**Background**

Small food packers and warehouses still stack cartons by hand at the end of their packing lines. Our catalogue needs a compact palletizing cell for them: a six-axis collaborative arm that takes cartons from an infeed and fills two pallets in turn. We build machines in our own sheet-metal, welding and machining shop, and we want to make and service the arm ourselves.

**Goals**

- Arm rated at 20 kg, gripper included.
- Cartons 400 × 400 × 300 mm, up to 15 kg, arriving up to 40 mm off centre.
- Pallets to EN 13698-1, 1,200 × 800 × 144 mm, filled edge to edge, five layers high.
- Four cartons a minute.
- A carton stays held during an emergency stop; the arm holds its position when power fails.
- An emergency stop at the operator's place, at each pallet and at the infeed.
- 150 cells a year, at no more than €35,000 each in parts and labour.

**Constraints**

- Floor area, with pallets and infeed: 3 × 4 m.
- The main unit passes a 1.5 m wide door on a fork truck, with forks 125 × 45 mm at about 380 mm centres.
- Total mass without pallets under 700 kg. Floor anchors are allowed.
- The packing line hands cartons over at a height of 610 mm.
- One 230 V, 16 A socket; no compressed air.
- Dry indoor use with cardboard dust; cabinet to IP20.
- Tool face to ISO 9409-1-80-6-M8, so that buyers can fit other grippers. The operator's screen is a bought unit with a VESA 100 pattern.
- Tooling for any one shape stays under €10,000. Two fitters assemble a cell with hand tools and a hoist.

# The design

## How high and how far the arm must reach

Six cartons fill a pallet layer, so the gripper may only touch their tops. The pallets stand left and right of the arm, with their inner edges 450 mm from its axis. The farthest carton centre is then 1,050 mm to the side and 400 mm along: 1,124 mm away.

The fifth layer ends at 144 + 5 × 300 = 1,644 mm. To pass over its neighbours, a carton's top must rise to about 1,974 mm. With the hand pointing down, the wrist then lies 981 mm out from the shoulder and 979 mm above it, a distance of 1,386 mm. Links of 825 and 746 mm give 1,571 mm.

| Choice | Taken | Why the other loses |
|---|---|---|
| Arm's height | Foot at 1,023 mm, on a column | On the cabinet's top, at 720 mm, the same point is 1,614 mm away: out of reach |
| Column | Fixed | A lift adds a drive, and the fixed column already leaves 12% |
| Base | Narrow, with wings behind the pallets | A plain 880 mm box on three supports has a tipping margin of only about 1.2 |
| Grip | Vacuum on top | Side clamps need gaps between cartons |
| Vacuum source | Electric pump in the hand | An ejector needs compressed air |
| Reducer | Hollow strain wave | A planetary train needs several stages for 160:1 and blocks the cable's way |

## Keeping a narrow base upright

The pallets leave room for a base 880 mm wide. Behind them it widens to 1,280 mm, which still passes the door. It is shimmed level at three M12 anchors, one in front and two at the back.

Stretched out to 825 + 746 + 129 = 1,700 mm, 20 kg gives 334 N·m at the shoulder, and the links add about 330: some 660 N·m. I take 430 kg of station 100 mm ahead of the column. Its lever to the line between front and rear anchors is 225 mm; that of the arm with its load, 93 kg, is 259 mm. Together they return 949 + 236 = 1,185 N·m, or 1.8 times the load. At the shoulder's peak of 1,000 N·m only 1.2 remains, so the anchors are required.

The column is 203 mm square tube with a 7.9 mm wall, 850 mm long. At 1,000 N·m its top tilts by 0.0001 rad, which moves the hand 0.2 mm at full reach. Welding warps the head plate, so the arm's seat is faced and drilled afterwards.

## One joint layout in three sizes

Each joint stacks a crossed roller bearing, reducer, frameless motor, brake, encoders and drive board round a hollow centre. Base and shoulder share the large size, the elbow is medium, and the three wrist joints are small.

| | Large | Medium | Small |
|---|---|---|---|
| Worst static load with the hand pointing down, N·m | 660 | 270 | about 30 |
| Motor × ratio × efficiency, N·m | 8.2 × 160 × 0.65 = 853 | 2.7 × 160 × 0.65 = 281 | 0.8 × 100 × 0.75 = 60 |
| Reducer's nominal torque, N·m | 523 | 178 | 87 |
| Joint rating, lasting / peak, N·m | 700 / 1,000 | 280 / 450 | 60 / 130 |
| Brake × ratio, N·m | 1,280 | 640 | 120 |
| Speed, °/s | 120 | 150 | 180 |

The drive board's current holds the large joint to 700 N·m. If the peak torque acted as a tilting moment, the bearings would see 2M/d = 18.5, 11.5 and 4.5 kN, against static ratings of 76, 41 and 21 kN.

In the large joint eight M12 screws clamp flexspline and bearing to the output flange. At 115 N·m each gives about 48 kN, so friction carries 8 × 48 kN × 0.15 × 27 mm = 1,550 N·m.

Joints and links meet in spigots held by radial countersunk screws, which fitters reach from outside. Twelve M6 on a 162 mm spigot take 1,000 / (12 × 0.081) = 1.0 kN each at peak. An O-ring seals each spigot, and an elastic band covers the screws.

## Holding a carton through a stop

The pad is 200 × 300 mm, with fifteen foam cells of 386 cm² in all. The arm lifts only once a switch reads 15 kPa, which gives 580 N. In a stop at 6.8 m/s² with a friction of 0.5, 15 kg needs 15 × (9.81 + 6.8 / 0.5) = 351 N. Porous board asks for twice the force, so with a carton the controller must hold the hand to 1.2 m/s; the model's loaded swing still averages about 1.9 m/s and has to be slowed. A stop in half a second then takes 2.4 m/s², and the swing, 650 mm out at the nearest carton, 2.2 across it, together 3.3: 2 × 15 × (9.81 + 3.3 / 0.5) = 492 N. That lengthens the swings. A flow valve in each cell shuts those that lie open. The tool's 24 V supply stays on during a stop.

## Bringing cartons to a known place

A belt 490 mm wide slides on a steel bed at 610 mm. Three cartons and the belt weigh 48 kg and need about 48 × 9.81 × 0.3 = 141 N; the 6 N·m drum motor pulls 6 / 0.03 = 200 N. A lip hanging to 3 mm above the belt squares the carton, and its plate covers the front of the drive drum. A laser gauge then measures its sideways position, and the arm shifts its pick, so no side guides need setting.

## Making 150 a year without dies

The tooling limit rules out die casting, and cost rules out milling the hollow links from solid.

| Pieces | Material | Process and what it asks |
|---|---|---|
| Foot, housings, links, elbow | Aluminium A356 | Sand cast round a core; even walls, stock on the seats |
| Output flanges | Aluminium 7075-T6 | Turned; spigot and seal track share an axis |
| Motor casings, bearing and encoder plates | Aluminium 6061-T6 | Turned; bores and registers share an axis |
| Motor shafts | 42CrMo4 | Turned, hardened, ground |
| Caps | PC-ABS | Injection moulded; even walls round the screw wells |
| Bands | Silicone | Moulded |
| Base, column, conveyor frame | Steel S235 | Cut by laser or plasma, or sawn; bent, welded, powder coated |
| Cabinet skins | Steel DC01, 1.5 mm | Laser cut; bends only where needed |
| Gripper body / suction plate | 6061-T6 / 5052-H32 | Milled / laser cut |

Controller, gears, motors, bearings, brakes, encoders, pump, screen and safety relay are bought.

## Wires inside, and the order of work

The 48 V pair and the bus run through the joints' hollows, from board to board; through the last joint only the bus and the 24 V tool supply go on. A loose turn before each output flange takes up the twist, except at the elbow, where the free run through the forearm does. The pair is 6 mm² to the elbow and 1.3 mm² beyond, behind a fuse.

The base is welded first, then column, cabinet frame and electrics go on. The arm is built from the foot outward, with its harness fed through each bare joint; the gripper, covers, panels and conveyor follow. For service, three screws free a joint's cap and expose its board. The side panels hang on hooks and have four screws each.

## Check against the brief

Three needs are still missed: an emergency stop at the left pallet, a battery for the pump, and scanners round the arm; what each must do stands in the table or below it. The model that follows has none of them yet, and each holds up its release.

| Target | Verdict |
|---|---|
| 20 kg rating | Not shown yet: with the hand pointing down, the shoulder carries 660 of 700 N·m and the elbow 270 of 280, but on estimated masses, which must be worked out part by part before release; reducer life to be worked out from the cycle's mean torque, then tested. A 15 kg carton leaves 5 kg for the gripper, whose parts come to about 3.7 kg |
| Five layers, both pallets | Met: 1,386 of 1,571 mm at the far corner |
| Carton 40 mm off centre | Met: between the rails, which stand 504 mm apart, their end plates end 3 mm below the belt. At the rails' full height the plates would stand 17 mm above it, 446 mm apart, and let a carton in only 23 mm off centre; belt and gauge allow 40 mm |
| Four a minute | To be tested; the longest swing, about 125°, takes 1.0 s at full speed and longer with a carton, out of 15 s |
| Carton held in a stop | 580 N against the 492 N of a twofold hold at 1.2 m/s; from full speed, which takes 351 N, it would be short of twofold; to be tested on real board |
| Arm holds without power | Met: every brake exceeds its static load |
| Emergency stops | Missed at the left pallet; operator, right pallet and infeed have one. The left pallet must have one too, wired to the safety relay. Straight across from the right one, its head would overlap the name strip by 13 mm, so its place has to be worked out |
| 3 × 4 m | Met: 2.5 × 3.3 m, not counting the floor that the scanners must watch |
| Door and forks | Met: 1.28 m wide against 1.5 m, with the arm turned back over the base; pockets 206 × 88 mm at 384 mm |
| Under 700 kg | Met by estimate: 561 kg |
| 230 V, 16 A | Open: 3,000 W for the controller and 240 W for the 24 V supply make about 14 A, without power factor and the supply's losses. Together below 0.88, these would take it past 16 A, so the makers must state both units' input currents |
| IP20 | Met: the air slots are only 6 mm wide, and slit bushes close round each cable in the rear panel and under the screen. Open bushes, 19 and 23 mm wide, would let a 12.5 mm ball in beside the cables |
| Tool face, VESA 100 | Met: six M8 on an 80 mm circle round a 50 mm recess; four M4 screws at 100 × 100 mm |
| Hand-over at 610 mm, no compressed air | Met: the belt's top lies at 610 mm, and the vacuum pump is electric |
| Cardboard dust; assembly by two fitters | To be tested |
| Tooling under €10,000 a shape | Not costed; sand patterns and small moulds serve it |
| €35,000, 150 a year | Not costed; served by sand casting, one joint layout, a fixed column and laser-cut steel. Whether our shop has the hours for 150 cells has to be worked out too |

The elbow is the tightest joint. With the arm stretched out, its load and the shoulder's exceed their reducers' nominal torque, so the mean over a cycle decides the life of both. If the mains fail, the pump stops and porous board lets the carton go. A battery must keep the pump running and sound an alarm until the carton is propped and taken off; its size has to be worked out, and whether a swinging carton stays on when the brakes close at once has to be tested. As modelled, a buyer must loop a stop post for the left pallet, and any scanners, into the terminal block. At 120°/s the empty gripper, 1,124 mm out, moves at 2.4 m/s, so scanners that stop the arm in time must come with the cell, at a cost; their range has to be worked out. The edges of the base's deck and floor plate are bevelled by hand, which costs labour.

design.py (build123d, millimetres) builds the pieces and their assembly, and ends with product, the parts list, where each made piece names the folder of its shop programs. Part 1 of 5:

FILE: design.py
"""Cobot palletizing cell: a six-axis 20 kg arm on a column, its cabinet, fork-pocket base, console, vacuum gripper and infeed conveyor."""

import math
from dataclasses import dataclass
from types import SimpleNamespace as Sizes

from build123d import *


# ---- Stock
SKIN_T, CONSOLE_T, SHEET_T, WALL_T, TIE_T, STOP_T, DECK_T, PLATE_T = 1.52, 1.9, 3.04, 4.76, 6.35, 9.53, 12.7, 19.05
BEND_R = {SKIN_T: 2, CONSOLE_T: 2, SHEET_T: 3.5, WALL_T: 6}
EDGE_BREAK, PLATE_BREAK = 0.3, 0.5  # on the cut edges that a hand meets, and on the thick arm plate's
TUBE, TUBE_WALL, TUBE_R, ANGLE = 38.1, 3.175, 5, 25.4
PITCH = {2: 0.4, 3: 0.5, 4: 0.7, 5: 0.8, 6: 1, 8: 1.25, 10: 1, 12: 1.75, 16: 1.5, 18: 1, 40: 1.5}
CLEAR = {2: 2.4, 3: 3.4, 4: 4.5, 5: 5.5, 6: 6.6, 8: 9, 12: 13.5}
HEAD = {2: 3.8, 3: 5.5, 4: 7, 5: 8.5, 6: 10, 8: 13, 12: 18}
KEY = {2: 1.5, 3: 2.5, 4: 3, 5: 4, 6: 5, 8: 6, 12: 10}
FLATS = {3: 5.5, 4: 7, 5: 8, 6: 10, 8: 13, 12: 18}
FIT, COUPLING_FIT, SPIGOT_FIT = 0.04, 0.03, 0.1  # play of a register, of a coupling and of a bought unit's rim, on the diameter
BOND, RETAIN = 0.06, 0.02  # gap for glue, and for the compound round a bearing
GEAR_FIT, REGISTER = 0.015, 3  # play and length of the registers that centre a strain wave gear
GRIP = 0.01  # of the ground seats of bearings (k5) and wave generator
RING_GRIP = 0.035  # of the press seats in the encoder rings' H7 bores

# ---- Axes of the arm, and its pose
COLUMN_Y, FOOT_Z = 600, 1023
SHOULDER_HEIGHT, UPPER_ARM, FOREARM, FLANGE_DROP = 230, 825, 746, 137
HEADING, SHOULDER_ANGLE, ELBOW_ANGLE, HAND_ANGLE = 46.3, 28, 117, -26
TURN_RANGE, ELBOW_RANGE = 360, 165
SEAM = 1  # running gap between two links

# ---- Couplings: an h6 spigot in an H7 socket, held by countersunk radial screws under a blue band.
# The screws' cones take the torque without play: at a joint's peak, 1.0 kN of shear on an M6, 0.6 on an M5 and 0.4 on an M4
BAND_T, BAND_GRIP, PORT_STEP, SUNK = 1, 0.5, 2.5, 0.25
O_CORD, O_DEPTH, O_WIDTH, O_LAND = 2, 1.6, 2.7, 1.5  # each spigot's O-ring, squeezed by a fifth
CLOCKING = 4  # one screw stands off its pitch, so that a coupling goes together one way only
COUPLING_L = Sizes(name="Large", r=93, bore=162, depth=18, band=16, screw=6, length=20, count=12, rim=12)
COUPLING_M = Sizes(name="Medium", r=77, bore=134, depth=15, band=14, screw=5, length=16, count=12, rim=9)
COUPLING_F = Sizes(name="Forearm", r=58.5, bore=97, depth=15, band=14, screw=5, length=16, count=12, rim=9)
COUPLING_S = Sizes(name="Small", r=52, bore=88, depth=12, band=11.5, screw=4, length=12, count=8, rim=8)

# ---- The 48 V pair: diameter of a core; pitch, height and length of its socket on a board, and the room before it
TRUNK = Sizes(name="Trunk", d=4.5, pitch=14, z=5.2, socket=20, plug=21)  # 6 mm2 as far as the elbow; its ring lugs, 10 wide, pass each bore singly to screw terminals
BRANCH = Sizes(name="Branch", d=2.4, pitch=5, z=2.7, socket=16, plug=4.4)  # 1.3 mm2 and XT30, behind the elbow's fuse

# ---- Circlips to DIN 471, which keep each wave generator against its shoulder: the cup pulls it with up to 450, 280 and 100 N
CLIPS = {38: Sizes(t=1.75, groove=36, width=1.85, edge=3, back=4.2, lug=5.8, hole=2.5, gap=5.4),
         28: Sizes(t=1.5, groove=26.6, width=1.6, edge=2.1, back=3.2, lug=4.7, hole=2, gap=4.2),
         23: Sizes(t=1.2, groove=22, width=1.3, edge=1.5, back=2.9, lug=4.3, hole=2, gap=3.7)}

# ---- Hardened washers to ISO 7092, under the class 12.9 screws that clamp the large and the medium gear to its aluminium output flange
WASHERS = {12: Sizes(bore=13, d=20, t=2), 8: Sizes(bore=8.4, d=15, t=1.6)}

# ---- Joints in three sizes. z runs along the axis from the housing's mouth to the cap; the side port looks along +x
LARGE = Sizes(
    name="Large", coupling=COUPLING_L, belly=95.5, top_r=84, top=240, port_z=99, port_x=121, blend=5,
    seam_z=165, seam_angle=24, cap_edge=9, dish=112,
    wall=6, cap_wall=3, mouth=180, seat=24, collar=14, mount_pcd=168, mount_screw=(6, 20), mount_count=12,
    seal_d=160, seal_w=7, web=9, roller0=8, roller1=32, roller_flange=10, roller_pitch=108,
    gear=45, ratio=160, gear_d=155, gear_w=19, gear_pcd=140, gear_screw=(8, 75), teeth_d=114.3, cup=50, register=126,
    boss_d=72, boss_t=7, boss_bore=32, boss_pcd=54, boss_screw=(12, 65), boss_sunk=0, clamp_t=15, tube_d=28.575, tube_bore=22, tube_seal=50.8, shaft0=63,
    flange_t=6, nose=3, journal=40, bearing_d=52, shaft_bore=30, tail=(25, 37, 7),
    motor_d=115, stack0=99, stack=50, coil=6.5, gap_d=87, rotor_bore=72, casing_d=123, back_t=10, lead_r=52, lead_d=7.5,
    brake_d=96, brake_t=22, brake_flange=4, post=4, post_pcd=110, cover_h=30, cover_screw=(4, 45), top_post=20, ring_d=51, ring_t=4, plate_t=4,
    mount_dowel=(6, 16), cover_dowel=(4, 16), pad=(60, 24, 43),
    board_d=132, board_t=2, board_flat=58, board_hole=28, tube_lead=TRUNK, port_lead=TRUNK, phase_d=3.6, phase_pitch=9)
MEDIUM = Sizes(
    name="Medium", coupling=COUPLING_M, belly=79, top_r=70, top=201, port_z=87, port_x=106, blend=8,
    seam_z=149, seam_angle=21, cap_edge=9, dish=92,
    wall=5.5, cap_wall=3, mouth=140, seat=20, collar=12, mount_pcd=128, mount_screw=(5, 16), mount_count=12,
    seal_d=125, seal_w=6, web=8, roller0=7, roller1=27, roller_flange=7.5, roller_pitch=78,
    gear=32, ratio=160, gear_d=110, gear_w=14, gear_pcd=100, gear_screw=(5, 55), teeth_d=81.3, cup=38, register=90,
    boss_d=52, boss_t=5, boss_bore=26, boss_pcd=40, boss_screw=(8, 50), boss_sunk=0, clamp_t=9, tube_d=19.05, tube_bore=14, tube_seal=38.1, shaft0=50,
    flange_t=5, nose=3, journal=30, bearing_d=42, shaft_bore=21, tail=(17, 26, 5),
    motor_d=85, stack0=80, stack=26, coil=5.5, gap_d=63, rotor_bore=51, casing_d=90.5, back_t=10, lead_r=38.2, lead_d=5.5,
    brake_d=70, brake_t=22, brake_flange=4, post=4, post_pcd=80, cover_h=30, cover_screw=(4, 45), top_post=20, ring_d=41, ring_t=4, plate_t=4,
    mount_dowel=(5, 14), cover_dowel=(4, 16), pad=(38, 16.5, 30.5),
    board_d=116, board_t=1.6, board_flat=52, board_hole=20, tube_lead=BRANCH, port_lead=TRUNK, phase_d=2.6, phase_pitch=7)
SMALL = Sizes(
    name="Small", coupling=COUPLING_S, belly=53.5, top_r=46.5, top=138, port_z=58, port_x=70, blend=4,
    seam_z=98, seam_angle=24, cap_edge=6, dish=44,
    wall=4.5, cap_wall=2, mouth=98, seat=13, collar=8, mount_pcd=92, mount_screw=(3, 12), mount_count=8,
    seal_d=85, seal_w=4, web=5, roller0=4.5, roller1=18.5, roller_flange=5, roller_pitch=58,
    gear=25, ratio=100, gear_d=85, gear_w=10, gear_pcd=75, gear_screw=(4, 45), teeth_d=63.5, cup=32, register=68,
    boss_d=40, boss_t=3.5, boss_bore=20, boss_pcd=30, boss_screw=(6, 30), boss_sunk=3.5, clamp_t=7, tube_d=15.875, tube_bore=12.5, tube_seal=34.925, shaft0=37.5,
    flange_t=3, nose=2, journal=25, bearing_d=37, shaft_bore=17.5, tail=(15, 24, 5),
    motor_d=60, stack0=62.5, stack=16, coil=4.5, gap_d=43, rotor_bore=33, casing_d=66, back_t=9, lead_r=26.8, lead_d=3,
    brake_d=50, brake_t=12, brake_flange=2, post=3, post_pcd=59, cover_h=18, cover_screw=(3, 30), top_post=8, ring_d=29, ring_t=3, plate_t=3,
    mount_dowel=(3, 10), cover_dowel=(3, 10), pad=(26, 15, 22),
    board_d=84, board_t=1.6, board_flat=33, board_hole=18, tube_lead=BRANCH, port_lead=BRANCH, phase_d=1.5, phase_pitch=3.5)
BEARING_W, LIP_SEAL_W, AIR_GAP, GASKET_T, SHAFT_FLAT, DISH_DEPTH = 7, 4, 0.6, 1, 1, 1.5
CAP_GAP, CAP_FOAM = 2, 3  # a cap squeezes its foam gasket by a third
GEAR_SCREWS, BOSS_SCREWS, STEP, PILOT, DOWEL_SLOT = 12, 8, 1.5, 3, 0.8
TUBE_SEAL_W, BOARD_GAP, POST_STUD, THERMAL_PAD_T, NOTCH_R = 6.35, 6, 6, 7, 7
POST_START, COVER_START, COVER_DOWEL_ANGLE, MOTOR_LEAD_ANGLE, BRAKE_LEAD_ANGLE, READER_ANGLES = 60, 80, 20, 110, 165, (217, 268)
READER, READER_SCREWS, BUS_D, BUS_Z, BUS_SOCKET_ANGLE, TUBE_SOCKET_ANGLE, LIGHT_SOCKET_Y = (9, 15), 11, 3.6, 3.8, 200, 242, -58
SIDE_SOCKET_Z, SIDE_SOCKET_IN, STRAP_W, LONG_STRAP_W, STRAP_T, STRAP_HOLE = 2.2, 8.5, 2.5, 4.8, 1, 3  # sockets under a board, and the cable ties
BUS_PEGS = Sizes(d=1.7, pitch=2.5, back=3.22)  # of a Nano-Fit socket, behind its mouth
CORE_D, CORE_PITCH, LEAD_HOLE = 1.2, 1.3, 6  # thin leads, and a hole that their plug passes
LOOPS = {"foot": 48, "Large": 44, "Small": 26, "tool": 23}  # radius of the harness's slack turn before an output flange
BEND = 3.2  # radius of a cable's bends, in diameters
LIGHT_W = 10  # of the ring on a large cap
for s in (LARGE, MEDIUM, SMALL):
    s.gear1 = s.roller1 + s.cup  # back face of the circular spline
    s.gear0 = s.gear1 - s.gear_w
    s.bearing0 = s.gear1 + s.nose
    s.nose0 = s.gear1 - REGISTER
    s.cam0, s.cam1 = s.gear0 - 2, s.nose0 - 1
    s.casing0 = s.gear1 + s.flange_t
    s.stack1 = s.stack0 + s.stack
    s.back0 = s.stack1 + s.coil + 1
    s.back1 = s.back0 + s.back_t
    s.ring0 = s.back1 + s.brake_t + 0.5
    s.cover0 = s.back1 + s.brake_flange
    s.plate0 = s.cover0 + s.cover_h
    s.ring1 = s.plate0 - 0.5 - s.ring_t
    s.board0 = s.plate0 + s.plate_t + BOARD_GAP
    s.cap0 = s.board0 + s.board_t + s.top_post
    s.tube1 = s.plate0 + s.tail[2] + 1.5
    s.hub, s.ring_seat = s.journal - 2, s.journal - 5
    s.clip, s.washer = CLIPS[s.hub], WASHERS.get(s.boss_screw[0])
    s.groove0, s.groove1 = s.shaft0 + s.clip.edge, s.shaft0 + s.clip.edge + s.clip.width
    s.skirt_r, s.tie_z = s.casing_d / 2 + 2, s.cover0 + 2  # the harness is tied to the encoder plate's skirt
    s.reader_r = s.ring_d / 2 + 0.3 + READER[0] / 2
    s.tube_socket, s.port_socket = s.board_d / 2 - s.tube_lead.socket - 3, s.board_flat - s.port_lead.plug  # mouths of the two power sockets
    s.tube_bus, s.port_bus = s.board_hole / 2 + 14, (s.board_flat - 7, s.port_lead.pitch + 7)  # and of the two bus sockets
    s.strap_r = s.board_hole / 2 + 3

# ---- Foot, links, elbow and tool flange; rows are (radius, height)
FOOT_H = SHOULDER_HEIGHT - LARGE.port_z - SEAM
FOOT_R, FOOT_RIM, FOOT_FLARE, FOOT_ROOM = 129, 10, ((105, 44), (94, 90)), 88
FOOT_PCD, FOOT_BOLTS, FOOT_SEAT, FOOT_POCKET, DOWEL = 224, 6, 16, 26, 8
FOOT_RECESS, SOCKET_PLATE_PCD, ARM_EARTH_X = (100, 6), 186, 34
ARM_SOCKET = Sizes(d=40, flange=54, flange_t=4, screws=43, tail=20, nose=24, plug=105, cable=15)  # M40 connector of the arm's cable
UPPER = Sizes(length=UPPER_ARM - LARGE.port_x - MEDIUM.port_x, ends=(COUPLING_L, COUPLING_M), rows=((80, 155), (70, 360), (72, 490)), wall=9)
FORE = Sizes(port_z=86, port_x=96, ends=(COUPLING_F, COUPLING_S), rows=((52, 145), (47, 375), (48, 495)), wall=7)
FORE.length = FOREARM - FORE.port_x - SMALL.port_x
ELBOW = Sizes(length=167, belly=(77.5, 80), end_r=73, edge=12, core_edge=5, wall=6, blend=5, dish=92)
TOOL = Sizes(length=FLANGE_DROP - SMALL.port_z - SEAM, light_z=59, light_w=5, room=50, hole=42,
             socket_r=50.5, socket_z=34, socket_angle=290,
             d=100, nose=12, pcd=80, bolts=6, recess=50, recess_depth=6)  # ISO 9409-1-80-6-M8
M12 = Sizes(thread=16, flange=20, face=4, tail=15, reach=8.5, body=19, elbow=21.5, arm=29)  # the tool's connector, IEC 61076-2-101

# ---- Gripper; z runs down from the tool flange
NECK_D, NECK_H, NECK_TOP, NECK_WALL, NECK_FLANGE, NECK_FLANGE_T, NECK_PCD = 104, 63, 9, 4, 128, 4, 117
PAD, PAD_R, PAD_H, FOAM_T = (200, 300), 42, 34, 20
PAD_WALL, PAD_ROOF, PAD_SCREW_PITCH, CHAMBER, SQUEEZED = 12, 3, 70, 6, 0.85
NECK_BOSS, PUMP_BOSS, PORT_BOSS, BOSS_H, BOSS_BLEND = 134, 102, 22, 16, 10  # inside the vacuum chamber
CELLS, CELL_PITCH, CELL, CELL_R, FOAM_RIM = (3, 5), (60, 56), (54, 50), 10, 13
PUMP_D, PUMP_H, PUMP_SEAT, PUMP_FEET, PUMP_INLET, VALVE, VALVE_PORT, VALVE_ANGLE = 90, 67, 22, 60, 12, (20, 24, 45), 10, 270
SWITCH, SWITCH_PORT, SWITCH_R, SWITCH_ANGLE = (16, 50, 26), 5, 76, 90
PLUG_ANGLES, PLUG_Z, NECK_WINDOW = {"switch": 180, "valve": 250, "tool": TOOL.socket_angle}, -20, 16  # the pump's three sockets
M8 = Sizes(d=8, reach=7, body=10, elbow=19, arm=20)  # their angled plugs, IEC 61076-2-104

# ---- Base
BASE_X, BASE_FRONT, BASE_BACK, BASE_H, BASE_CUT = 440, -370, 1350, 130, (60, 100)
WING_X, WING_FRONT = 640, 1210
FORK_X, FORK_W, FORK_H = 192, 206, 88
WALL_H = BASE_H - DECK_T - WALL_T
WALL_JOINT, RIB_YS, SENSOR_X, DECK_HOLE = 60, (COLUMN_Y - 100, COLUMN_Y + 100), 500, (0, 1290)
ANCHOR_LUG, LUG_X, FRONT_ANCHOR = 70, 560, (0, -160)  # three M12 floor anchors, under which the base is shimmed level
PALLET_STOP, DECK_HOLE_D, CABLE_HOLE = (90, 90), 40, 25

# ---- Column
COLUMN, COLUMN_R, COLUMN_WALL = 203.2, 20, 7.938
ARM_PLATE, ARM_PLATE_T = 270, 23.5  # an octagon, whose corners leave 9 of land for the weld beyond the tube's
ARM_PLATE_STOCK, ARM_PLATE_HOLE, ARM_SEAT_BORE = 25.4, 80, 168  # the arm's seat is a ring, faced after welding
SOLE, SOLE_BOLTS, COLUMN_HOLE_Z = (296, 340), (256, 290), 120
COLUMN_H = FOOT_Z - BASE_H - PLATE_T - ARM_PLATE_T

# ---- Cabinet; heights are above the deck
CAB_X, CAB_FRONT, CAB_H, CAB_BEVEL = 195, -295, 590, 10
PANEL_SCREW_YS, PANEL_SCREW_ZS = (448, 775), (76, 528)
STRIP = ((-285, 56), (-222, 88), (-222, 513), (-285, 546))
STRIP_T, TAPE_T = 2, 0.8
FRAME_X, FRAME_BACK = CAB_X - SKIN_T - TUBE / 2, BASE_BACK - SKIN_T
FRAME_IN, FRAME_L, COVER_X = FRAME_X - TUBE / 2, FRAME_BACK - CAB_FRONT, CAB_X - CAB_BEVEL - 2
POST_TOP, CROSS_Z, SILL_BOLT_YS = 577, 480, (-200, 300, 1200)
STUD_X, STUD_YS = 167.5, [[CAB_FRONT + FRAME_L / 2 + end * y for y in (130, 720)] for end in (-1, 1)]
ISOLATOR, SIDE_STOP = (125, 0), (-215, 500)  # on the top, and on the right, at the pallet's corner
VENT, TRUNKING, TRUNKING_Z = (-60, 130), (25, 40, 420), 380  # on the right side
FILTER, FILTER_RIM, FILTER_T, MAGNET_T = (140, 130), 10, 6, 1.5
FAN_AT, GLAND_AT, GROMMET_AT, FAN_SCREWS = (0, 270), (125, 100), (125, 380), 105  # on the rear panel
CONTROLLER, CONTROLLER_Y, CONTROLLER_FEET = (145, 345, 345), 110, (170, 300)
GEAR_PLATE, GEAR_PLATE_AT, RAIL_Z, RAIL_L = (60, 380, 330), (70, 850), 200, 340
EARTH_AT, LEFT_EARTH, RIGHT_EARTH, REAR_EARTH = (340, 70), (1192, 180), (-130, 410), (-100, 410)
FRONT_EARTH, INNER_EARTH, EARTH_Z = (-135, 340), (-60, 1100), 330  # on front cover and console; on rear cover, frame, column and deck
HOOK_ZS, HOOK_HOLE, HOOK_LIFT = (110, 555), 22, 7  # the side panels hang in the end posts
SWITCH_HOLE, STUD_FLANGE = 22.3, 1
RIVET_NUT = Sizes(d=6, body=9, head=10, length=16.5, thread=6.5)

# ---- Console and screen
CONSOLE_X, CONSOLE_FRONT, CONSOLE_CUT, CONSOLE_KNEE, CONSOLE_H, CONSOLE_SLOPE = 198, -368, 22, 513, 585, 27
CONSOLE_LAND = 0.5  # the shell's slopes keep so far off its bends
BUTTON_X, BUTTON_UP = 76, 41
SCREEN, SCREEN_AT, SCREEN_LEAN = (522, 314, 7), (0, -228, 854), 33.5
SCREEN_BACK, VESA, BRACKET_W, BRACKET_Y, BRACKET_BOLTS = (400, 210, 40), 100, 160, -185, (110, 60)  # VESA 100
STOP_BOX = Sizes(side=68, r=6, high=53, base=27, wall=2.5, screws=(40, 54), gland=(20, 22), gland_z=14, cable=5)  # of an emergency stop
SHELF_UP, SHELF_L = 88, 85  # the bracket ends in a shelf, from which the operator's emergency stop looks over the screen's edge

# ---- Conveyor, pallets and cartons
CONVEYOR_Y, CONVEYOR_L, RAIL_IN, RAIL_OUT, RAIL_LOW, RAIL_H, RAIL_END_W = 2125, 1530, 252, 281, 543, 84, 58
BED_BOLT_PITCH, LEG_X, LEG_Y, LEG_SLEEVE, SLEEVE, LEG_BOLT_ZS, LEG_LOW, SHOE = 375, 226, 510, 195, 44.45, (55, 165), 30, (60, 90)
LEG_SOCKET, SOCKET_BOLT_ZS = 100, (457, 505)
BELT_Z, BELT_W, BELT_T, DRUM_D, DRUM_Y, BED_L = 610, 490, 2, 60, 720, 1360
DRUM_W, DRUM_CROWN, AXLE_FLATS, TAKE_UP, TAKE_UP_BLOCK = 498, 0.5, 10, 8, (14, 28, 30)
GUARD_L, GUARD_GAP, GUARD_SCREWS = 40, 3, (16, 30)
TIE_W, TIE_BOLTS, EYE_AT, EYE_SCREWS, SPINDLE = 90, (544, 60), (270, -690), 24, (12, 33)
GAUGE, GAUGE_OUT = (34, 13, 37), 15
STOP_SHELF, STOP_SHELF_AT = (70, 106), (291, 710)  # on the right rail at the infeed end, beyond the arm's reach
DRUM_Z, RAIL_MID = BELT_Z - BELT_T - DRUM_D / 2, RAIL_LOW + RAIL_H / 2
PALLET, PALLET_X, CARTON, PICK_Y = (800, 1200, 144), 850, (400, 400, 300), 1600

UP, DOWN = (Align.CENTER, Align.CENTER, Align.MIN), (Align.CENTER, Align.CENTER, Align.MAX)
FLIP = Rot(180, 0, 0)


# ================================================================ Features that many pieces share
@dataclass
class Holes:
    """Like holes, each with its z axis out of the work. thread: the tapped length. kind: through, blind, counterbore or reamed."""
    places: list
    d: float
    depth: float
    thread: float = 0
    kind: str = "through"
    countersink: float = 0


def hole_shape(holes):
    """One hole, from its mouth down: countersink, thread, core hole and the drill's point."""
    r, sink = holes.d / 2, holes.countersink / 2
    core = round(holes.d - PITCH[holes.d], 1) / 2 if 0 < holes.thread < holes.depth else r
    mouth = [(0, 0.1), (sink + 0.1, 0.1), (r, r - sink)] if sink else [(0, 0), (r, 0)]
    run_out = [(r, -holes.thread), (core, -holes.thread)] if core < r else []
    return turned([*mouth, *run_out, (core, -holes.depth), (0, -holes.depth - 0.36 * core * (holes.kind == "blind"))])


def drill(*patterns):
    for holes in patterns:
        shape = hole_shape(holes)
        with Locations(*holes.places):
            add(shape, mode=Mode.SUBTRACT)


def facing(origin, z_dir, x_dir=None):
    return Location(Plane(origin, x_dir=x_dir, z_dir=z_dir))


def polar(r, angle, z=0):
    return Rot(0, 0, angle) * Pos(r, 0, z)


def circle_of(pcd, count, z, start=0, turn=Rot()):
    return [polar(pcd / 2, start + 360 * i / count, z) * turn for i in range(count)]


def corners_of(size, frame=Pos()):
    return [frame * Pos(i * size[0] / 2, j * size[1] / 2) for i in (-1, 1) for j in (-1, 1)]


def lifted(places, height):
    return [place * Pos(0, 0, height) for place in places]


def chamfered(points):
    """A closed outline from corners (a, b) or (a, b, chamfer)."""
    out = []
    for before, here, after in zip(points[-1:] + points[:-1], points, points[1:] + points[:1]):
        for other in (before, after) if len(here) == 3 else (here,):
            share = here[2] / math.dist(here[:2], other[:2]) if len(here) == 3 else 0
            out.append((here[0] + (other[0] - here[0]) * share, here[1] + (other[1] - here[1]) * share))
    return out


def outline(points, plane=Plane.XZ):
    """A sketch from its corners; on the XZ plane it is the half section of a turned piece."""
    with BuildSketch(plane) as sketch:
        with BuildLine():
            Polyline(*chamfered(list(points)), close=True)
        make_face()
    return sketch.sketch


def turned(profile, *patterns):
    with BuildPart() as piece:
        revolve(outline(profile), Axis.Z)
        drill(*patterns)
    return piece.part


def ring(bore, outside, z, width):
    return turned([(bore / 2, z), (outside / 2, z), (outside / 2, z + width), (bore / 2, z + width)])


def fold(line, t):
    """The section of a sheet that is bent along this centre line."""
    points = [Vector(*p) for p in line]
    ways = [(b - a).normalized() for a, b in zip(points, points[1:])]
    sides = []
    for side in (1, -1):
        row = []
        for point, a, b in zip(points, ways[:1] + ways, ways + ways[-1:]):
            turn = a.cross(b).Z * side
            row.append((point + Vector(0, 0, side).cross(a + b) * (t / 2 / (1 + a.dot(b))), 0 if abs(turn) < 1e-9 else BEND_R[t] + t * (turn < 0)))
        sides += row[::-side]
    with BuildSketch() as section:
        Polygon(*[point for point, _ in sides], align=None)
        for point, radius in sides:
            if radius:
                fillet(section.vertices().sort_by_distance(point)[0], radius)
    return section.sketch


def break_edges(sheet, t):
    """Breaks the cut edges of a flat or folded sheet, on both of its sides."""
    normals = {}
    for face in sheet.faces():
        for edge in face.edges():
            normals.setdefault(edge, []).append(face.normal_at(edge @ 0.5))
    chamfer([edge for edge, sides in normals.items() if sides[0].get_angle(sides[-1]) > 60 and edge.length > t + 0.01], EDGE_BREAK)


def cap_screw(d, length):
    with BuildPart() as screw:
        revolve(outline([(0, -length), (d / 2, -length, 0.1 * d), (d / 2, 0), (HEAD[d] / 2, 0), (HEAD[d] / 2, d, 0.1 * d), (0, d)]), Axis.Z)
        with BuildSketch(Plane.XY.offset(d)):
            RegularPolygon(KEY[d] / 2, 6, major_radius=False)
        extrude(amount=-0.55 * d, mode=Mode.SUBTRACT)
    return screw.part


def button_screw(d, length):
    r, high = d * (0.95 if d < 6 else 0.875), 0.55 * d
    with BuildPart() as screw:
        with BuildSketch(Plane.XZ):
            with BuildLine():
                Polyline((0.42 * r, high), (0, high), (0, -length), (d / 2, -length), (d / 2, 0), (r, 0), (r, 0.15 * high))
                RadiusArc((0.42 * r, high), (r, 0.15 * high), r)
            make_face()
        revolve(axis=Axis.Z)
        with BuildSketch(Plane.XY.offset(high)):
            RegularPolygon(0.3 * d, 6, major_radius=False)
        extrude(amount=-0.35 * d, mode=Mode.SUBTRACT)
    return screw.part


def sunk_screw(d, length):
    with BuildPart() as screw:
        revolve(outline([(0, -length), (d / 2, -length), (d / 2, -0.62 * d), (1.12 * d, 0), (0, 0)]), Axis.Z)
        with BuildSketch():
            RegularPolygon(0.3 * d, 6, major_radius=False)
        extrude(amount=-0.44 * d, mode=Mode.SUBTRACT)
    return screw.part


def washer(size):
    return ring(size.bore, size.d, 0, size.t)


def nut(d, height, flats=None):
    with BuildPart() as piece:
        with BuildSketch():
            RegularPolygon((flats or FLATS[d]) / 2, 6, major_radius=False)
            Circle(d / 2, mode=Mode.SUBTRACT)
        extrude(amount=height)
    return piece.part


def lock_nut(d, height):
    with BuildPart() as piece:
        add(nut(d, height))
        revolve(outline([(d / 2, height), (0.47 * FLATS[d], height), (0.4 * FLATS[d], height + 0.3 * d), (d / 2, height + 0.3 * d)]), Axis.Z)
    return piece.part


def rivet_holes(places, t):
    return Holes(places, RIVET_NUT.body, t, countersink=RIVET_NUT.head)


def make_rivet_nut():
    n = RIVET_NUT  # the collar that setting folds behind the sheet is left out
    return turned([(3.6, 0), (n.head / 2, 0), (n.body / 2, (n.body - n.head) / 2), (n.body / 2, -n.length, 0.4), (n.d / 2, -n.length), (n.d / 2, n.thread - n.length), (3.6, n.thread - n.length)])


def pin(d, length):
    return turned([(0, 0), (d / 2, 0, d / 10), (d / 2, length, d / 10), (0, length)])


def post_thread(d, length):
    return min(length - 1, 2 * d)


def post(d, length):
    """A hexagon standoff with a stud below and a thread above."""
    with BuildPart() as piece:
        with BuildSketch():
            RegularPolygon(FLATS[d] / 2, 6, major_radius=False)
        extrude(amount=length)
        Cylinder(d / 2, POST_STUD, align=DOWN)
        drill(Holes([Pos(0, 0, length)], d, post_thread(d, length)))
    return piece.part


# ================================================================ Couplings. A socket's frame lies on its end face, z outward
def band_z(c):
    return c.band / 2 + STEP


def screw_seat(c):
    return c.r - BAND_T - SUNK


def radial(c, r, socket=Pos()):
    """The places of a coupling's screws at radius r."""
    return [socket * polar(r, 360 * (i + 0.5) / c.count + CLOCKING * (i == 0), -band_z(c)) * Rot(0, 90, 0) for i in range(c.count)]


def socket_holes(c, socket):
    return Holes(radial(c, c.r - BAND_T, socket), CLEAR[c.screw], c.r - BAND_T - c.bore / 2 + 0.5, countersink=2.24 * c.screw + 2 * SUNK)


def spigot_holes(c, socket):
    return Holes(radial(c, c.bore / 2, socket), c.screw, c.rim + 0.5, c.rim + 0.5)


def cut_socket(c, socket):
    plane = Plane(socket * Location(Plane.XZ))
    r = c.bore / 2
    revolve(outline([(0, 0), (r + 0.5, 0), (r, -0.5), (r, -c.depth), (0, -c.depth)], plane), socket.z_axis, mode=Mode.SUBTRACT)
    revolve(outline([(c.r - BAND_T, -STEP), (c.r + 2, -STEP), (c.r + 2, -STEP - c.band), (c.r - BAND_T, -STEP - c.band)], plane), socket.z_axis, mode=Mode.SUBTRACT)
    drill(socket_holes(c, socket))


def o_groove(c, socket):
    """Root radius and both flanks of the groove in a spigot that lies on the z axis."""
    return c.bore / 2 - O_DEPTH, *[(socket * Pos(0, 0, -z)).position.Z for z in (O_LAND, O_LAND + O_WIDTH)]


def cut_groove(r, z0, z1):
    revolve(outline([(r, z0), (r + 5, z0), (r + 5, z1), (r, z1)]), Axis.Z, mode=Mode.SUBTRACT)


def o_ring(c):
    with BuildPart() as piece:
        Torus((c.bore - O_CORD) / 2, O_CORD / 2)
    return piece.part


def band(c):
    """It is moulded 1 under size, and sits between the flanks of its groove."""
    return ring(2 * (c.r - BAND_T - BAND_GRIP), 2 * c.r, -STEP - c.band + 0.1, c.band - 0.2)


def port(s):
    return facing((s.port_x, 0, s.port_z), (1, 0, 0), (0, 0, 1))


# ================================================================ The arm's skin
def barrel(s, inset=0.0, z0=0.0, z1=None):
    """Half section of the crowned barrel that a housing and its cap share."""
    rows = [(inset - s.coupling.r, 0), (inset - s.belly, s.port_z), (inset - s.top_r, s.top)]
    with BuildSketch(Plane.XZ) as section:
        with BuildLine():
            Spline(*rows)
            Polyline(rows[-1], (0, s.top), (0, 0), rows[0])
        make_face()
        if z0 or z1:
            with Locations((0, z0)):
                Rectangle(4 * s.belly, (z1 or s.top + 1) - z0, align=(Align.CENTER, Align.MIN), mode=Mode.INTERSECT)
    return section.sketch


def seam(s):
    """The slanted plane where a housing ends under its cap."""
    return Plane(Pos(0, 0, s.seam_z) * Rot(0, -s.seam_angle, 0))


def housing_body(s):
    with BuildPart() as body:
        revolve(barrel(s), Axis.Z)
        with BuildSketch(Plane(port(s))):
            Circle(s.coupling.r)
        extrude(amount=-s.port_x)
        fillet([e for e in body.edges().filter_by(GeomType.BSPLINE) if e.center().X > 0], s.blend)
    return body.part


def housing_room(s):
    """The cored hollow behind the collar, open to the side port."""
    with BuildPart() as room:
        with BuildSketch(Plane(port(s))):
            Circle(s.coupling.bore / 2 - PORT_STEP)
            with Locations((s.seat + s.collar + 2 - s.port_z, 0)):
                Rectangle(s.top, s.top, align=(Align.MAX, Align.CENTER), mode=Mode.SUBTRACT)
        extrude(amount=-s.port_x)
        revolve(barrel(s, s.wall, s.seat + s.collar), Axis.Z)
        with BuildSketch(Plane(port(s))):
            Circle(s.coupling.bore / 2 - PORT_STEP)
        extrude(amount=-s.coupling.depth - 3)
    return room.part


def collar_bore(s):
    return s.mount_pcd - 2 * s.mount_screw[0]


def mount_places(s, z):
    return circle_of(s.mount_pcd, s.mount_count, z, 180 / s.mount_count, FLIP)


def housing_holes(s):
    return Holes(mount_places(s, s.seat), s.mount_screw[0], s.collar, s.collar)


def mount_dowels(s, z):
    """Two dowels share a joint's torque with its screws; they stand unevenly, so that the module goes in one way only"""
    return [polar(s.mount_pcd / 2, angle, z) * FLIP for angle in (90, 270 - 360 / s.mount_count)]


def housing_dowel_holes(s):
    return Holes(mount_dowels(s, s.seat), s.mount_dowel[0], s.mount_dowel[1] / 2 + 0.5, kind="reamed")


def housing(s):
    with BuildPart() as piece:
        add(housing_body(s))
        add(housing_room(s), mode=Mode.SUBTRACT)
        split(bisect_by=seam(s), keep=Keep.BOTTOM)
        r, inner = s.mouth / 2, collar_bore(s) / 2
        revolve(outline([(0, 0), (r + 0.5, 0), (r, 0.5), (r, s.seat), (inner, s.seat), (inner, s.seat + s.collar + 1), (0, s.seat + s.collar + 1)]), Axis.Z, mode=Mode.SUBTRACT)
        drill(housing_holes(s), housing_dowel_holes(s))
        cut_socket(s.coupling, port(s))
    return piece.part


def post_places(s, z):
    return circle_of(s.post_pcd, 3, z, POST_START)


def cap_dish(s, inset):
    with BuildPart() as dish:
        with BuildSketch(Plane.XY.offset(s.top - inset - DISH_DEPTH)):
            RectangleRounded(s.dish - 4 + inset, s.dish - 4 + inset, 0.36 * s.dish)
        extrude(amount=DISH_DEPTH + 0.5, taper=-45)
    return dish.part


def cap_body(s, inset=0.0):
    """The cap's outside, or with an inset its inside: a rounded end with a shallow dish and three screw wells."""
    with BuildPart() as body:
        revolve(barrel(s, inset, s.port_z, s.top - inset if inset else None), Axis.Z)
        fillet(body.edges().filter_by(GeomType.CIRCLE).sort_by(Axis.Z)[-1], s.cap_edge - inset)
        floor, wells_in_dish = s.cap0 + s.cap_wall - inset, s.post_pcd < s.dish
        if wells_in_dish:
            add(cap_dish(s, inset), mode=Mode.SUBTRACT)
        with Locations(*post_places(s, floor)):
            Cone(s.post + 0.6 + 0.8 * inset, s.post + 1.3 + 0.8 * inset, s.top + 1 - floor, align=UP, mode=Mode.SUBTRACT)
        if inset:  # each well's root is rounded with half the wall
            fillet([e for e in body.edges(Select.NEW) if e.bounding_box().min.Z > floor + 1], s.cap_wall / 2)
        else:  # and its floor as far as the screw's head allows
            fillet(body.edges().filter_by(GeomType.CIRCLE).filter_by_position(Axis.Z, floor - 0.1, floor + 0.1), s.cap_wall / 4)
        if not wells_in_dish:
            add(cap_dish(s, inset), mode=Mode.SUBTRACT)
    return body.part


def cap(s):
    with BuildPart() as piece:
        add(cap_body(s))
        add(cap_body(s, s.cap_wall), mode=Mode.SUBTRACT)
        split(bisect_by=seam(s).offset(CAP_GAP), keep=Keep.TOP)
        drill(*cap_holes(s))
    return piece.part


def cap_holes(s):
    lead = [Holes([Pos(0, -light_r(s), s.top)], LEAD_HOLE, s.cap_wall)] if s is LARGE else []
    return [Holes(post_places(s, s.cap0 + s.cap_wall), CLEAR[s.post], s.cap_wall), *lead]


def light_r(s):
    return s.top_r - s.cap_edge + 0.5 - LIGHT_W / 2


def crown(s):
    """The ring on a large cap's end: lit on the base joint; plain on the shoulder, where it shuts the lead's hole."""
    return ring(2 * light_r(s) - LIGHT_W, 2 * light_r(s) + LIGHT_W, s.top, 2)


def gasket(s):
    """A flat foam ring on the housing's slanted rim, drawn at its free thickness."""
    with BuildPart() as rim:
        revolve(barrel(s, 0.6), Axis.Z)
        revolve(barrel(s, s.wall), Axis.Z, mode=Mode.SUBTRACT)
    middle = seam(s).offset(CAP_FOAM / 2)
    face = middle.to_local_coords(section(rim.part, middle).face())
    with BuildPart() as piece:
        extrude(face, CAP_FOAM, dir=(0, 0, 1))
    return piece.part


def foot_bolts(z):
    return circle_of(FOOT_PCD, FOOT_BOLTS, z, 30)


def dowel_places(z, turn=Rot()):
    return circle_of(FOOT_PCD - 12, 2, z, 0, turn)


def foot_body():
    with BuildPart() as body:
        with BuildSketch(Plane.XZ):
            with BuildLine():
                ThreePointArc((FOOT_R, FOOT_RIM), *FOOT_FLARE)
                Polyline(FOOT_FLARE[1], (COUPLING_L.r, FOOT_H), (0, FOOT_H), (0, 0), (FOOT_R, 0), (FOOT_R, FOOT_RIM))
            make_face()
        revolve(axis=Axis.Z)
        with BuildSketch(Plane.XY.offset(FOOT_SEAT + 2)):  # a scallop over each bolt
            with PolarLocations(FOOT_PCD / 2 + FOOT_POCKET / 2, FOOT_BOLTS, 30):
                SlotCenterToCenter(FOOT_POCKET, FOOT_POCKET)
        extrude(amount=FOOT_FLARE[1][1], taper=-2, mode=Mode.SUBTRACT)
    return body.part


def foot_room():
    neck = COUPLING_L.bore / 2 - PORT_STEP
    return [(0, 0), (FOOT_ROOM, 0), (FOOT_ROOM - 1, 40), (FOOT_ROOM - 4, 90), (neck, FOOT_H - COUPLING_L.depth - 6), (neck, FOOT_H), (0, FOOT_H)]


def socket_plate_screws(z):
    return circle_of(SOCKET_PLATE_PCD, 3, z, 10, FLIP)


def foot_holes():
    return [Holes(foot_bolts(FOOT_SEAT + 2), HEAD[12] + 4, 2, kind="counterbore"), Holes(foot_bolts(FOOT_SEAT), CLEAR[12], FOOT_SEAT),
            Holes(dowel_places(0, FLIP), DOWEL + 0.2, 9, kind="blind"), Holes(socket_plate_screws(FOOT_RECESS[1]), 4, 13, 10.5, "blind")]


def make_foot():
    with BuildPart() as piece:
        add(foot_body())
        revolve(outline(foot_room()), Axis.Z, mode=Mode.SUBTRACT)
        Cylinder(*FOOT_RECESS, align=UP, mode=Mode.SUBTRACT)
        drill(*foot_holes())
        cut_socket(COUPLING_L, Pos(0, 0, FOOT_H))
    return piece.part


def arm_socket_screws(frame):
    return corners_of((ARM_SOCKET.screws, ARM_SOCKET.screws), frame)


def socket_plate_holes():
    return [Holes(socket_plate_screws(0), CLEAR[4], SHEET_T, countersink=9), Holes(arm_socket_screws(FLIP) + [Pos(ARM_EARTH_X, 0) * FLIP], 4, SHEET_T, SHEET_T)]


def socket_plate_blank():
    with BuildPart() as piece:
        with BuildSketch():
            Circle(FOOT_RECESS[0] - 0.5)
            Circle(ARM_SOCKET.d / 2 + 0.25, mode=Mode.SUBTRACT)
        extrude(amount=SHEET_T)
    return piece.part


def make_socket_plate():
    """It shuts the foot, and carries the arm's connector and its earth screw"""
    with BuildPart() as piece:
        add(socket_plate_blank())
        drill(*socket_plate_holes())
    return piece.part


def make_arm_socket():
    a = ARM_SOCKET
    with BuildPart() as piece:
        with BuildSketch():
            RectangleRounded(a.flange, a.flange, 5)
        extrude(amount=a.flange_t)
        Cylinder(a.d / 2, a.nose, align=UP)
        Cylinder(a.d / 2, SHEET_T + a.tail, align=DOWN)
        drill(Holes(arm_socket_screws(Pos(0, 0, a.flange_t)), CLEAR[4], a.flange_t))
    return piece.part


def make_arm_plug():
    a, r = ARM_SOCKET, ARM_SOCKET.d / 2
    return turned([(0, a.nose), (r, a.nose), (r, a.nose - 14), (r + 7, a.nose - 14, 1), (r + 7, a.nose + 16, 1), (r + 2, a.nose + 16), (r + 2, a.plug, 6), (0, a.plug)])


def link_sockets(link):
    return Pos(), Pos(0, 0, link.length) * FLIP


def link_body(link, stock=0.0):
    """A waisted link with a spigot at each end; stock is what the casting carries on the spigots."""
    (a, b), top = link.ends, link.length
    ra, rb, za, zb = (a.bore - COUPLING_FIT) / 2 + stock, (b.bore - COUPLING_FIT) / 2 + stock, 0.5 - a.depth - stock, top + b.depth - 0.5 + stock
    with BuildPart() as body:
        with BuildSketch(Plane.XZ):
            with BuildLine():
                Spline((a.r, 0), *link.rows, (b.r, top))
                Polyline((b.r, top), (rb, top + stock), (rb, zb - 0.5), (rb - 0.5, zb), (0, zb + stock), (0, za - stock), (ra - 0.5, za), (ra, za + 0.5), (ra, -stock), (a.r, 0))
            make_face()
        revolve(axis=Axis.Z)
    return body.part


def link_room(link, past=0):
    (a, b), top = link.ends, link.length
    ra, rb = a.bore / 2 - a.rim, b.bore / 2 - b.rim
    rows = [(a.r - 2.5 - link.wall, 30), *[(r - link.wall, z) for r, z in link.rows], (b.r - 1.5 - link.wall, top - 30)]
    with BuildPart() as room:
        with BuildSketch(Plane.XZ):
            with BuildLine():
                Spline(*rows)
                Polyline(rows[-1], (rb, top - 5), (rb, top + b.depth + past), (0, top + b.depth + past), (0, -a.depth - past), (ra, -a.depth - past), (ra, 5), rows[0])
            make_face()
        revolve(axis=Axis.Z)
    return room.part


def link_holes(link):
    return [spigot_holes(c, socket) for c, socket in zip(link.ends, link_sockets(link))]


def link_tube(link):
    with BuildPart() as piece:
        add(link_body(link))
        add(link_room(link), mode=Mode.SUBTRACT)
        for c, socket in zip(link.ends, link_sockets(link)):
            cut_groove(*o_groove(c, socket))
        drill(*link_holes(link))
    return piece.part


def elbow_body():
    c = COUPLING_M
    with BuildPart() as body:
        with BuildSketch(Plane.XZ):
            with BuildLine():
                Spline((-c.r, 0), (-ELBOW.belly[0], ELBOW.belly[1]), (-ELBOW.end_r, ELBOW.length))
                Polyline((-ELBOW.end_r, ELBOW.length), (0, ELBOW.length), (0, 0), (-c.r, 0))
            make_face()
        revolve(axis=Axis.Z)
        with BuildSketch(Plane(port(FORE))):
            Circle(COUPLING_F.r)
        extrude(amount=-FORE.port_x)
        fillet([e for e in body.edges().filter_by(GeomType.BSPLINE) if e.center().X > 0], ELBOW.blend)
        fillet(body.faces().sort_by(Axis.Z)[-1].edges(), ELBOW.edge)
    return body.part


def elbow_room():
    c, r, end = COUPLING_M, ELBOW.belly[0] - ELBOW.wall, ELBOW.length - ELBOW.wall - DISH_DEPTH
    with BuildPart() as room:
        neck, corner = c.bore / 2 - PORT_STEP, (ELBOW.wall - ELBOW.end_r - 1, end)
        with BuildSketch(Plane.XZ) as half:
            Polygon((0, 0), (0, end + 1.5), corner, (-r, ELBOW.belly[1] + 10), (-r, c.depth + 14), (-neck, c.depth + 4), (-neck, 0), align=None)
            fillet(half.vertices().sort_by_distance(corner)[0], ELBOW.core_edge)  # the wall keeps its thickness round the closed end
        revolve(axis=Axis.Z)
        with BuildSketch(Plane(port(FORE))):
            Circle(COUPLING_F.bore / 2 - PORT_STEP)
        extrude(amount=-FORE.port_x)
    return room.part


def make_elbow():
    with BuildPart() as piece:
        add(elbow_body())
        add(elbow_room(), mode=Mode.SUBTRACT)
        with BuildSketch(Plane.XY.offset(ELBOW.length)):
            RectangleRounded(ELBOW.dish, ELBOW.dish, 0.36 * ELBOW.dish)
        extrude(amount=-DISH_DEPTH, mode=Mode.SUBTRACT)
        chamfer(piece.faces().sort_by(Axis.Z)[-1].inner_wires()[0].edges(), EDGE_BREAK)
        cut_socket(COUPLING_M, FLIP)
        cut_socket(COUPLING_F, port(FORE))
    return piece.part


def tool_flange_profile():
    c, end = COUPLING_S, TOOL.length
    return [(c.bore / 2, 0, 0.5), (c.r, 0, 0.3), (c.r, end - TOOL.nose, 0.5), (TOOL.d / 2, end - TOOL.nose), (TOOL.d / 2, end, 0.5), (TOOL.recess / 2, end, 0.5),
            (TOOL.recess / 2, end - TOOL.recess_depth), (TOOL.hole / 2, end - TOOL.recess_depth), (TOOL.hole / 2, TOOL.room, 0.5),
            (c.bore / 2 - PORT_STEP, TOOL.room), (c.bore / 2 - PORT_STEP, c.depth), (c.bore / 2, c.depth)]


def tool_flange_grooves():
    """Root radius and both flanks of the grooves for the band and the light ring."""
    c = COUPLING_S
    return [(c.r - BAND_T, STEP, STEP + c.band), (c.r - 2, TOOL.light_z - TOOL.light_w / 2, TOOL.light_z + TOOL.light_w / 2)]


def tool_socket_place(r=TOOL.socket_r):
    return polar(r, TOOL.socket_angle, TOOL.socket_z) * Rot(0, 90, 0)


def tool_socket_holes():
    wall = TOOL.socket_r - COUPLING_S.bore / 2 + PORT_STEP + 1
    return [Holes([tool_socket_place(COUPLING_S.r)], M12.flange + 2, COUPLING_S.r - TOOL.socket_r, kind="counterbore"), Holes([tool_socket_place()], M12.thread, wall, wall)]


def tool_flange_holes():
    return [Holes(circle_of(TOOL.pcd, TOOL.bolts, TOOL.length, 30), 8, 19, 14, "blind"), Holes([polar(TOOL.pcd / 2, 0, TOOL.length)], DOWEL, 9, kind="reamed"),
            Holes([polar(COUPLING_S.r - 2, 180, TOOL.light_z) * Rot(0, 90, 0)], 4, COUPLING_S.r - 1 - TOOL.hole / 2), socket_holes(COUPLING_S, FLIP)]


def make_tool_flange():
    with BuildPart() as piece:
        revolve(outline(tool_flange_profile()), Axis.Z)
        for groove in tool_flange_grooves():
            cut_groove(*groove)
        drill(*tool_flange_holes(), *tool_socket_holes())
    return piece.part


def make_tool_socket():
    floor = M12.face - M12.reach - 0.5
    return turned([(0, -M12.tail), (M12.thread / 2, -M12.tail, 0.5), (M12.thread / 2, 0), (M12.flange / 2, 0), (M12.flange / 2, M12.face, 0.4), (6, M12.face), (6, floor), (0, floor)])


def make_tool_plug():
    with BuildPart() as piece:
        revolve(outline([(0, M12.face - M12.reach), (6, M12.face - M12.reach, 0.4), (6, M12.face), (M12.flange / 2, M12.face), (M12.flange / 2, M12.face + 5.5),
                         (M12.body / 2, M12.face + 5.5), (M12.body / 2, M12.elbow + M12.body / 2, 3), (0, M12.elbow + M12.body / 2)]), Axis.Z)
        with BuildSketch(Plane.YZ):
            with Locations((0, M12.elbow)):
                Circle(M12.body / 2 - 2)
        extrude(amount=-M12.arm)
    return piece.part


def make_end_cover():
    r = TOOL.hole / 2
    return turned([(0, 0), (r, 0, 0.3), (r, -7, 0.5), (r - 1.5, -7), (r - 1.5, -1.5), (0, -1.5)])


def make_wrist_light_ring():
    r, z0, z1 = tool_flange_grooves()[1]
    return ring(2 * r + BOND, 2 * COUPLING_S.r, z0 + 0.1, z1 - z0 - 0.2)


# ================================================================ Inside a joint: the made pieces
def gear_places(s, z):
    return circle_of(s.gear_pcd, GEAR_SCREWS, z, 15)


def boss_places(s, z):
    return circle_of(s.boss_pcd, BOSS_SCREWS, z, 0, FLIP)


def boss_seat(s):
    return s.boss_sunk - s.web


def output_flange_profile(s):
    c = s.coupling
    r, end, land, hole, pilot = (c.bore - COUPLING_FIT) / 2, -SEAM - c.depth, s.roller0 - 0.5, s.tube_bore / 2, (s.boss_bore - GEAR_FIT) / 2
    return [(c.bore / 2 - c.rim, end, 0.5), (r, end, 0.5), (r, -SEAM), (s.seal_d / 2, -SEAM), (s.seal_d / 2, land, 0.6), (s.roller_pitch / 2 - 2, land),
            (s.roller_pitch / 2 - 2, s.roller0), (pilot, s.roller0), (pilot, s.roller0 + PILOT, 0.5), (hole, s.roller0 + PILOT, 0.5), (hole, -s.web, 0.3), (c.bore / 2 - c.rim, -s.web)]


def output_flange_holes(s):
    d = s.boss_screw[0]
    counterbores = [Holes(boss_places(s, -s.web), HEAD[d] + 0.5, s.boss_sunk, kind="counterbore")] if s.boss_sunk else []
    return [*counterbores, Holes(boss_places(s, boss_seat(s)), CLEAR[d], s.roller0 - boss_seat(s)), spigot_holes(s.coupling, Pos(0, 0, -SEAM))]


def output_flange_groove(s):
    return o_groove(s.coupling, Pos(0, 0, -SEAM))


def output_flange(s):
    with BuildPart() as piece:
        revolve(outline(output_flange_profile(s)), Axis.Z)
        cut_groove(*output_flange_groove(s))
        drill(*output_flange_holes(s))
    return piece.part


def gear_spacer_profile(s):
    return [(s.register / 2, s.roller1, 0.3), (s.gear_d / 2, s.roller1, 0.5), (s.gear_d / 2, s.gear0, 0.5), (s.register / 2, s.gear0, 0.3)]


def gear_holes(s, z, depth):
    return Holes(gear_places(s, z), CLEAR[s.gear_screw[0]], depth)


def gear_spacer(s):
    return turned(gear_spacer_profile(s), gear_holes(s, s.gear0, s.gear0 - s.roller1))


def tube_foot(s):
    """The cable tube stands on a lip in the clamp ring."""
    return s.roller1 - PILOT + STEP

def clamp_ring_profile(s):
    z, pilot, hole, lip = s.roller1 + s.boss_t, (s.boss_bore - GEAR_FIT) / 2, (s.tube_d + BOND) / 2, s.tube_bore / 2
    return [(lip, s.roller1 - PILOT, 0.3), (pilot, s.roller1 - PILOT, 0.5), (pilot, z), (s.boss_d / 2, z, 0.5), (s.boss_d / 2, z + s.clamp_t, 0.5), (hole, z + s.clamp_t, 0.5),
            (hole, tube_foot(s)), (lip, tube_foot(s))]


def clamp_ring_holes(s):
    return Holes(circle_of(s.boss_pcd, BOSS_SCREWS, s.roller1 + s.boss_t + s.clamp_t), s.boss_screw[0], s.clamp_t, s.clamp_t)


def clamp_ring(s):
    return turned(clamp_ring_profile(s), clamp_ring_holes(s))


def cable_tube_profile(s):
    """The encoder's ring passes the bearing's seat, and a short cone leads it onto its own."""
    z, press, seat = tube_foot(s), (s.tail[0] + RING_GRIP) / 2, (s.tail[0] + GRIP) / 2
    return [(s.tube_bore / 2, z), (s.tube_d / 2, z, 0.4), (s.tube_d / 2, s.ring1, 0.1), (press, s.ring1), (press, s.ring1 + s.ring_t), (seat, s.plate0),
            (seat, s.tube1, 0.4), (s.tube_bore / 2, s.tube1)]


def cable_tube(s):
    return turned(cable_tube_profile(s))


def motor_shaft_profile(s):
    hub, seat, tip = (s.hub + GRIP) / 2, (s.journal + GRIP) / 2, (s.ring_seat + RING_GRIP) / 2
    collar, rotor, slide, end = s.journal / 2 + 1.5, (s.rotor_bore - BOND) / 2, (s.hub - FIT) / 2, s.ring0 + s.ring_t
    return [(s.shaft_bore / 2, s.shaft0), (hub, s.shaft0, 0.5), (hub, s.cam1), (seat, s.cam1, 0.4), (seat, s.bearing0 + BEARING_W), (collar, s.bearing0 + BEARING_W),
            (collar, s.stack0 - 1.5), (rotor, s.stack0 - 1.5, 0.5), (rotor, s.stack1 + 1.5), (rotor + 1.5, s.stack1 + 1.5), (rotor + 1.5, s.stack1 + 3.5), (collar, s.stack1 + 3.5),
            (collar, s.back0), (seat, s.back0), (seat, s.back1 - 0.5, 0.4), (slide, s.back1 - 0.5), (slide, s.ring0, 0.4), (tip, s.ring0), (tip, end, 0.3), (s.shaft_bore / 2, end)]


def shaft_flats(s):
    """From and to, along the shaft: one flat drives the wave generator, on the other the brake disc slides."""
    return [(s.shaft0, s.cam1 - 1), (s.back1 + 0.5, s.ring0)]


def clip_groove(s):
    return s.clip.groove / 2, s.groove0, s.groove1


def motor_shaft(s):
    with BuildPart() as piece:
        revolve(outline(motor_shaft_profile(s)), Axis.Z)
        cut_groove(*clip_groove(s))
        for z0, z1 in shaft_flats(s):
            with Locations((s.hub / 2, 0, z0)):
                Box(2 * SHAFT_FLAT, s.hub, z1 - z0, align=UP, mode=Mode.SUBTRACT)
    return piece.part


def bearing_plate_profile(s):
    hub, seal, register, spigot = s.bearing_d / 2 + 3, (s.journal + 7) / 2, (s.register - GEAR_FIT) / 2, (s.motor_d + BOND - GEAR_FIT) / 2
    return [(seal, s.nose0, 0.3), (register, s.nose0, 0.3), (register, s.gear1), (s.gear_d / 2, s.gear1, 0.3),
            (s.gear_d / 2, s.casing0, 0.3), (spigot, s.casing0), (spigot, s.casing0 + PILOT, 0.5), (hub, s.casing0 + PILOT), (hub, s.bearing0 + BEARING_W, 0.3),
            ((s.bearing_d + RETAIN) / 2, s.bearing0 + BEARING_W, 0.4), ((s.bearing_d + RETAIN) / 2, s.bearing0), (seal, s.bearing0)]


def bearing_plate(s):
    return turned(bearing_plate_profile(s), gear_holes(s, s.casing0, s.flange_t))


def motor_casing_profile(s):
    bore, z, floor = (s.motor_d + BOND) / 2, s.casing0 + s.flange_t, s.back0 + BEARING_W + 0.4
    return [(bore, s.casing0, 0.5), (s.gear_d / 2, s.casing0, 0.3), (s.gear_d / 2, z, 0.3), (s.casing_d / 2, z), (s.casing_d / 2, s.back1, 0.5), (s.bearing_d / 2 - 2, s.back1),
            (s.bearing_d / 2 - 2, floor), ((s.bearing_d + RETAIN) / 2, floor), ((s.bearing_d + RETAIN) / 2, s.back0, 0.4), (bore - 1.2, s.back0), (bore - 1.2, s.stack1), (bore, s.stack1)]


def cover_screws(s, z):
    return circle_of(s.post_pcd, 3, z, COVER_START)


def cover_dowel(s, z):
    return polar(s.post_pcd / 2, COVER_DOWEL_ANGLE, z)


def cover_dowel_end(s):
    """How far the dowel stands out of each side of the brake's flange."""
    return (s.cover_dowel[1] - s.brake_flange) / 2


def motor_casing_holes(s):
    return [Holes(cover_screws(s, s.back1), s.post, s.back_t + 2, s.back_t - 1, "blind"), Holes([polar(s.lead_r, MOTOR_LEAD_ANGLE, s.back1)], s.lead_d + 0.5, s.back_t),
            Holes([cover_dowel(s, s.back1)], s.cover_dowel[0], cover_dowel_end(s) + 0.5, kind="reamed"), Holes([p * FLIP for p in gear_places(s, s.casing0)], CLEAR[s.gear_screw[0]], s.flange_t)]


def motor_casing(s):
    return turned(motor_casing_profile(s), *motor_casing_holes(s))


def encoder_plate_profile(s):
    """A plate with a thick skirt that stands on the brake's flange; its lip is centred on the motor casing."""
    r, lip, room, seat, top = s.skirt_r, (s.casing_d + FIT) / 2, s.brake_d / 2 + 1, (s.tail[1] + RETAIN) / 2, s.plate0 + s.tail[2] + 1.3
    return [(seat, s.plate0, 0.4), (room, s.plate0), (room, s.cover0, 0.3), (lip, s.cover0), (lip, s.back1 - PILOT, 0.4), (r, s.back1 - PILOT, 0.3), (r, s.plate0 + s.plate_t, 0.3),
            (seat + 2.5, s.plate0 + s.plate_t), (seat + 2.5, top, 0.3), (seat - 1.2, top), (seat - 1.2, top - 1), (seat, top - 1)]


def reader_screws(s, z):
    return [polar(s.reader_r, angle, z) * Pos(0, side * READER_SCREWS / 2) for angle in READER_ANGLES for side in (-1, 1)]


def encoder_plate_holes(s):
    z = s.plate0 + s.plate_t
    return [Holes([cover_dowel(s, s.cover0) * FLIP], s.cover_dowel[0], cover_dowel_end(s) + 0.5, kind="reamed"), Holes(cover_screws(s, z), CLEAR[s.post], s.plate_t + s.cover_h),
            Holes(post_places(s, z), s.post, POST_STUD + 4, POST_STUD + 1.5, "blind"), Holes(reader_screws(s, z), CLEAR[2], s.plate_t),
            Holes([polar(s.reader_r, angle, z) for angle in (*READER_ANGLES, BRAKE_LEAD_ANGLE)], LEAD_HOLE, s.plate_t)]


def lead_notch(s):
    """Where the notch for the motor's plug begins, and its width."""
    return polar(s.lead_r - s.phase_pitch / 2 - 2.5, MOTOR_LEAD_ANGLE), 3 * s.phase_pitch + 9


def encoder_plate(s):
    start, width = lead_notch(s)
    with BuildPart() as piece:
        revolve(outline(encoder_plate_profile(s)), Axis.Z)
        drill(*encoder_plate_holes(s))
        with BuildSketch(Plane.XY.offset(s.cover0 - 0.5)):
            with Locations(start):
                RectangleRounded(s.brake_d, width, NOTCH_R, align=(Align.MIN, Align.CENTER))
        extrude(amount=s.cover_h + s.plate_t + 0.5, mode=Mode.SUBTRACT)
    return piece.part


def spread(lead, core):
    """How far a core lies beside the harness's middle: 48 V on one side, 0 V on the other, the bus between them."""
    return core * (lead.d + BUS_D + 0.6) / 2


def bundle(lead=None):
    """Half width and height, over a board, of a 48 V pair or of the bus cable."""
    return (spread(lead, 1) + lead.d / 2, lead.z + lead.d / 2) if lead else (BUS_D / 2, BUS_Z + BUS_D / 2)


def straps(s):
    """The ties that keep the joint's twist off the board's sockets: their places, and the pair that each holds."""
    return [(polar(s.strap_r, TUBE_SOCKET_ANGLE, s.board_t), s.tube_lead), (polar(s.strap_r + STRAP_HOLE + 1, BUS_SOCKET_ANGLE, s.board_t), None)]


def strap_holes(s):
    return Holes([place * Pos(0, side * (bundle(lead)[0] + STRAP_T / 2)) for place, lead in straps(s) for side in (-1, 1)], STRAP_HOLE, s.board_t)


def peg_holes(s):
    mouths = polar(s.tube_bus, BUS_SOCKET_ANGLE, s.board_t), Pos(*s.port_bus, s.board_t) * Rot(0, 0, 180)
    return Holes([mouth * Pos(BUS_PEGS.back, side * BUS_PEGS.pitch / 2) for mouth in mouths for side in (-1, 1)], BUS_PEGS.d, s.board_t)


def drive_board(s):
    with BuildPart() as piece:
        with BuildSketch():
            Circle(s.board_d / 2)
            with Locations((s.board_flat, 0)):  # the harness passes this flat
                Rectangle(s.board_d, s.board_d, align=(Align.MIN, Align.CENTER), mode=Mode.SUBTRACT)
            Circle(s.board_hole / 2, mode=Mode.SUBTRACT)
        extrude(amount=s.board_t)
        drill(Holes(post_places(s, s.board_t), CLEAR[s.post] - 0.2, s.board_t), strap_holes(s), peg_holes(s))
    return piece.part


# ================================================================ Inside a joint: the bought units
def race(s, r):
    """The V between the two rings of the crossed roller bearing."""
    middle, half = (s.roller0 + s.roller1) / 2, (s.roller1 - s.roller0) / 5
    return [(r, middle - half), (r + half, middle), (r, middle + half)]


def gear_thread(s):
    return s.gear_screw[1] - s.cup - 2 * s.flange_t + 2
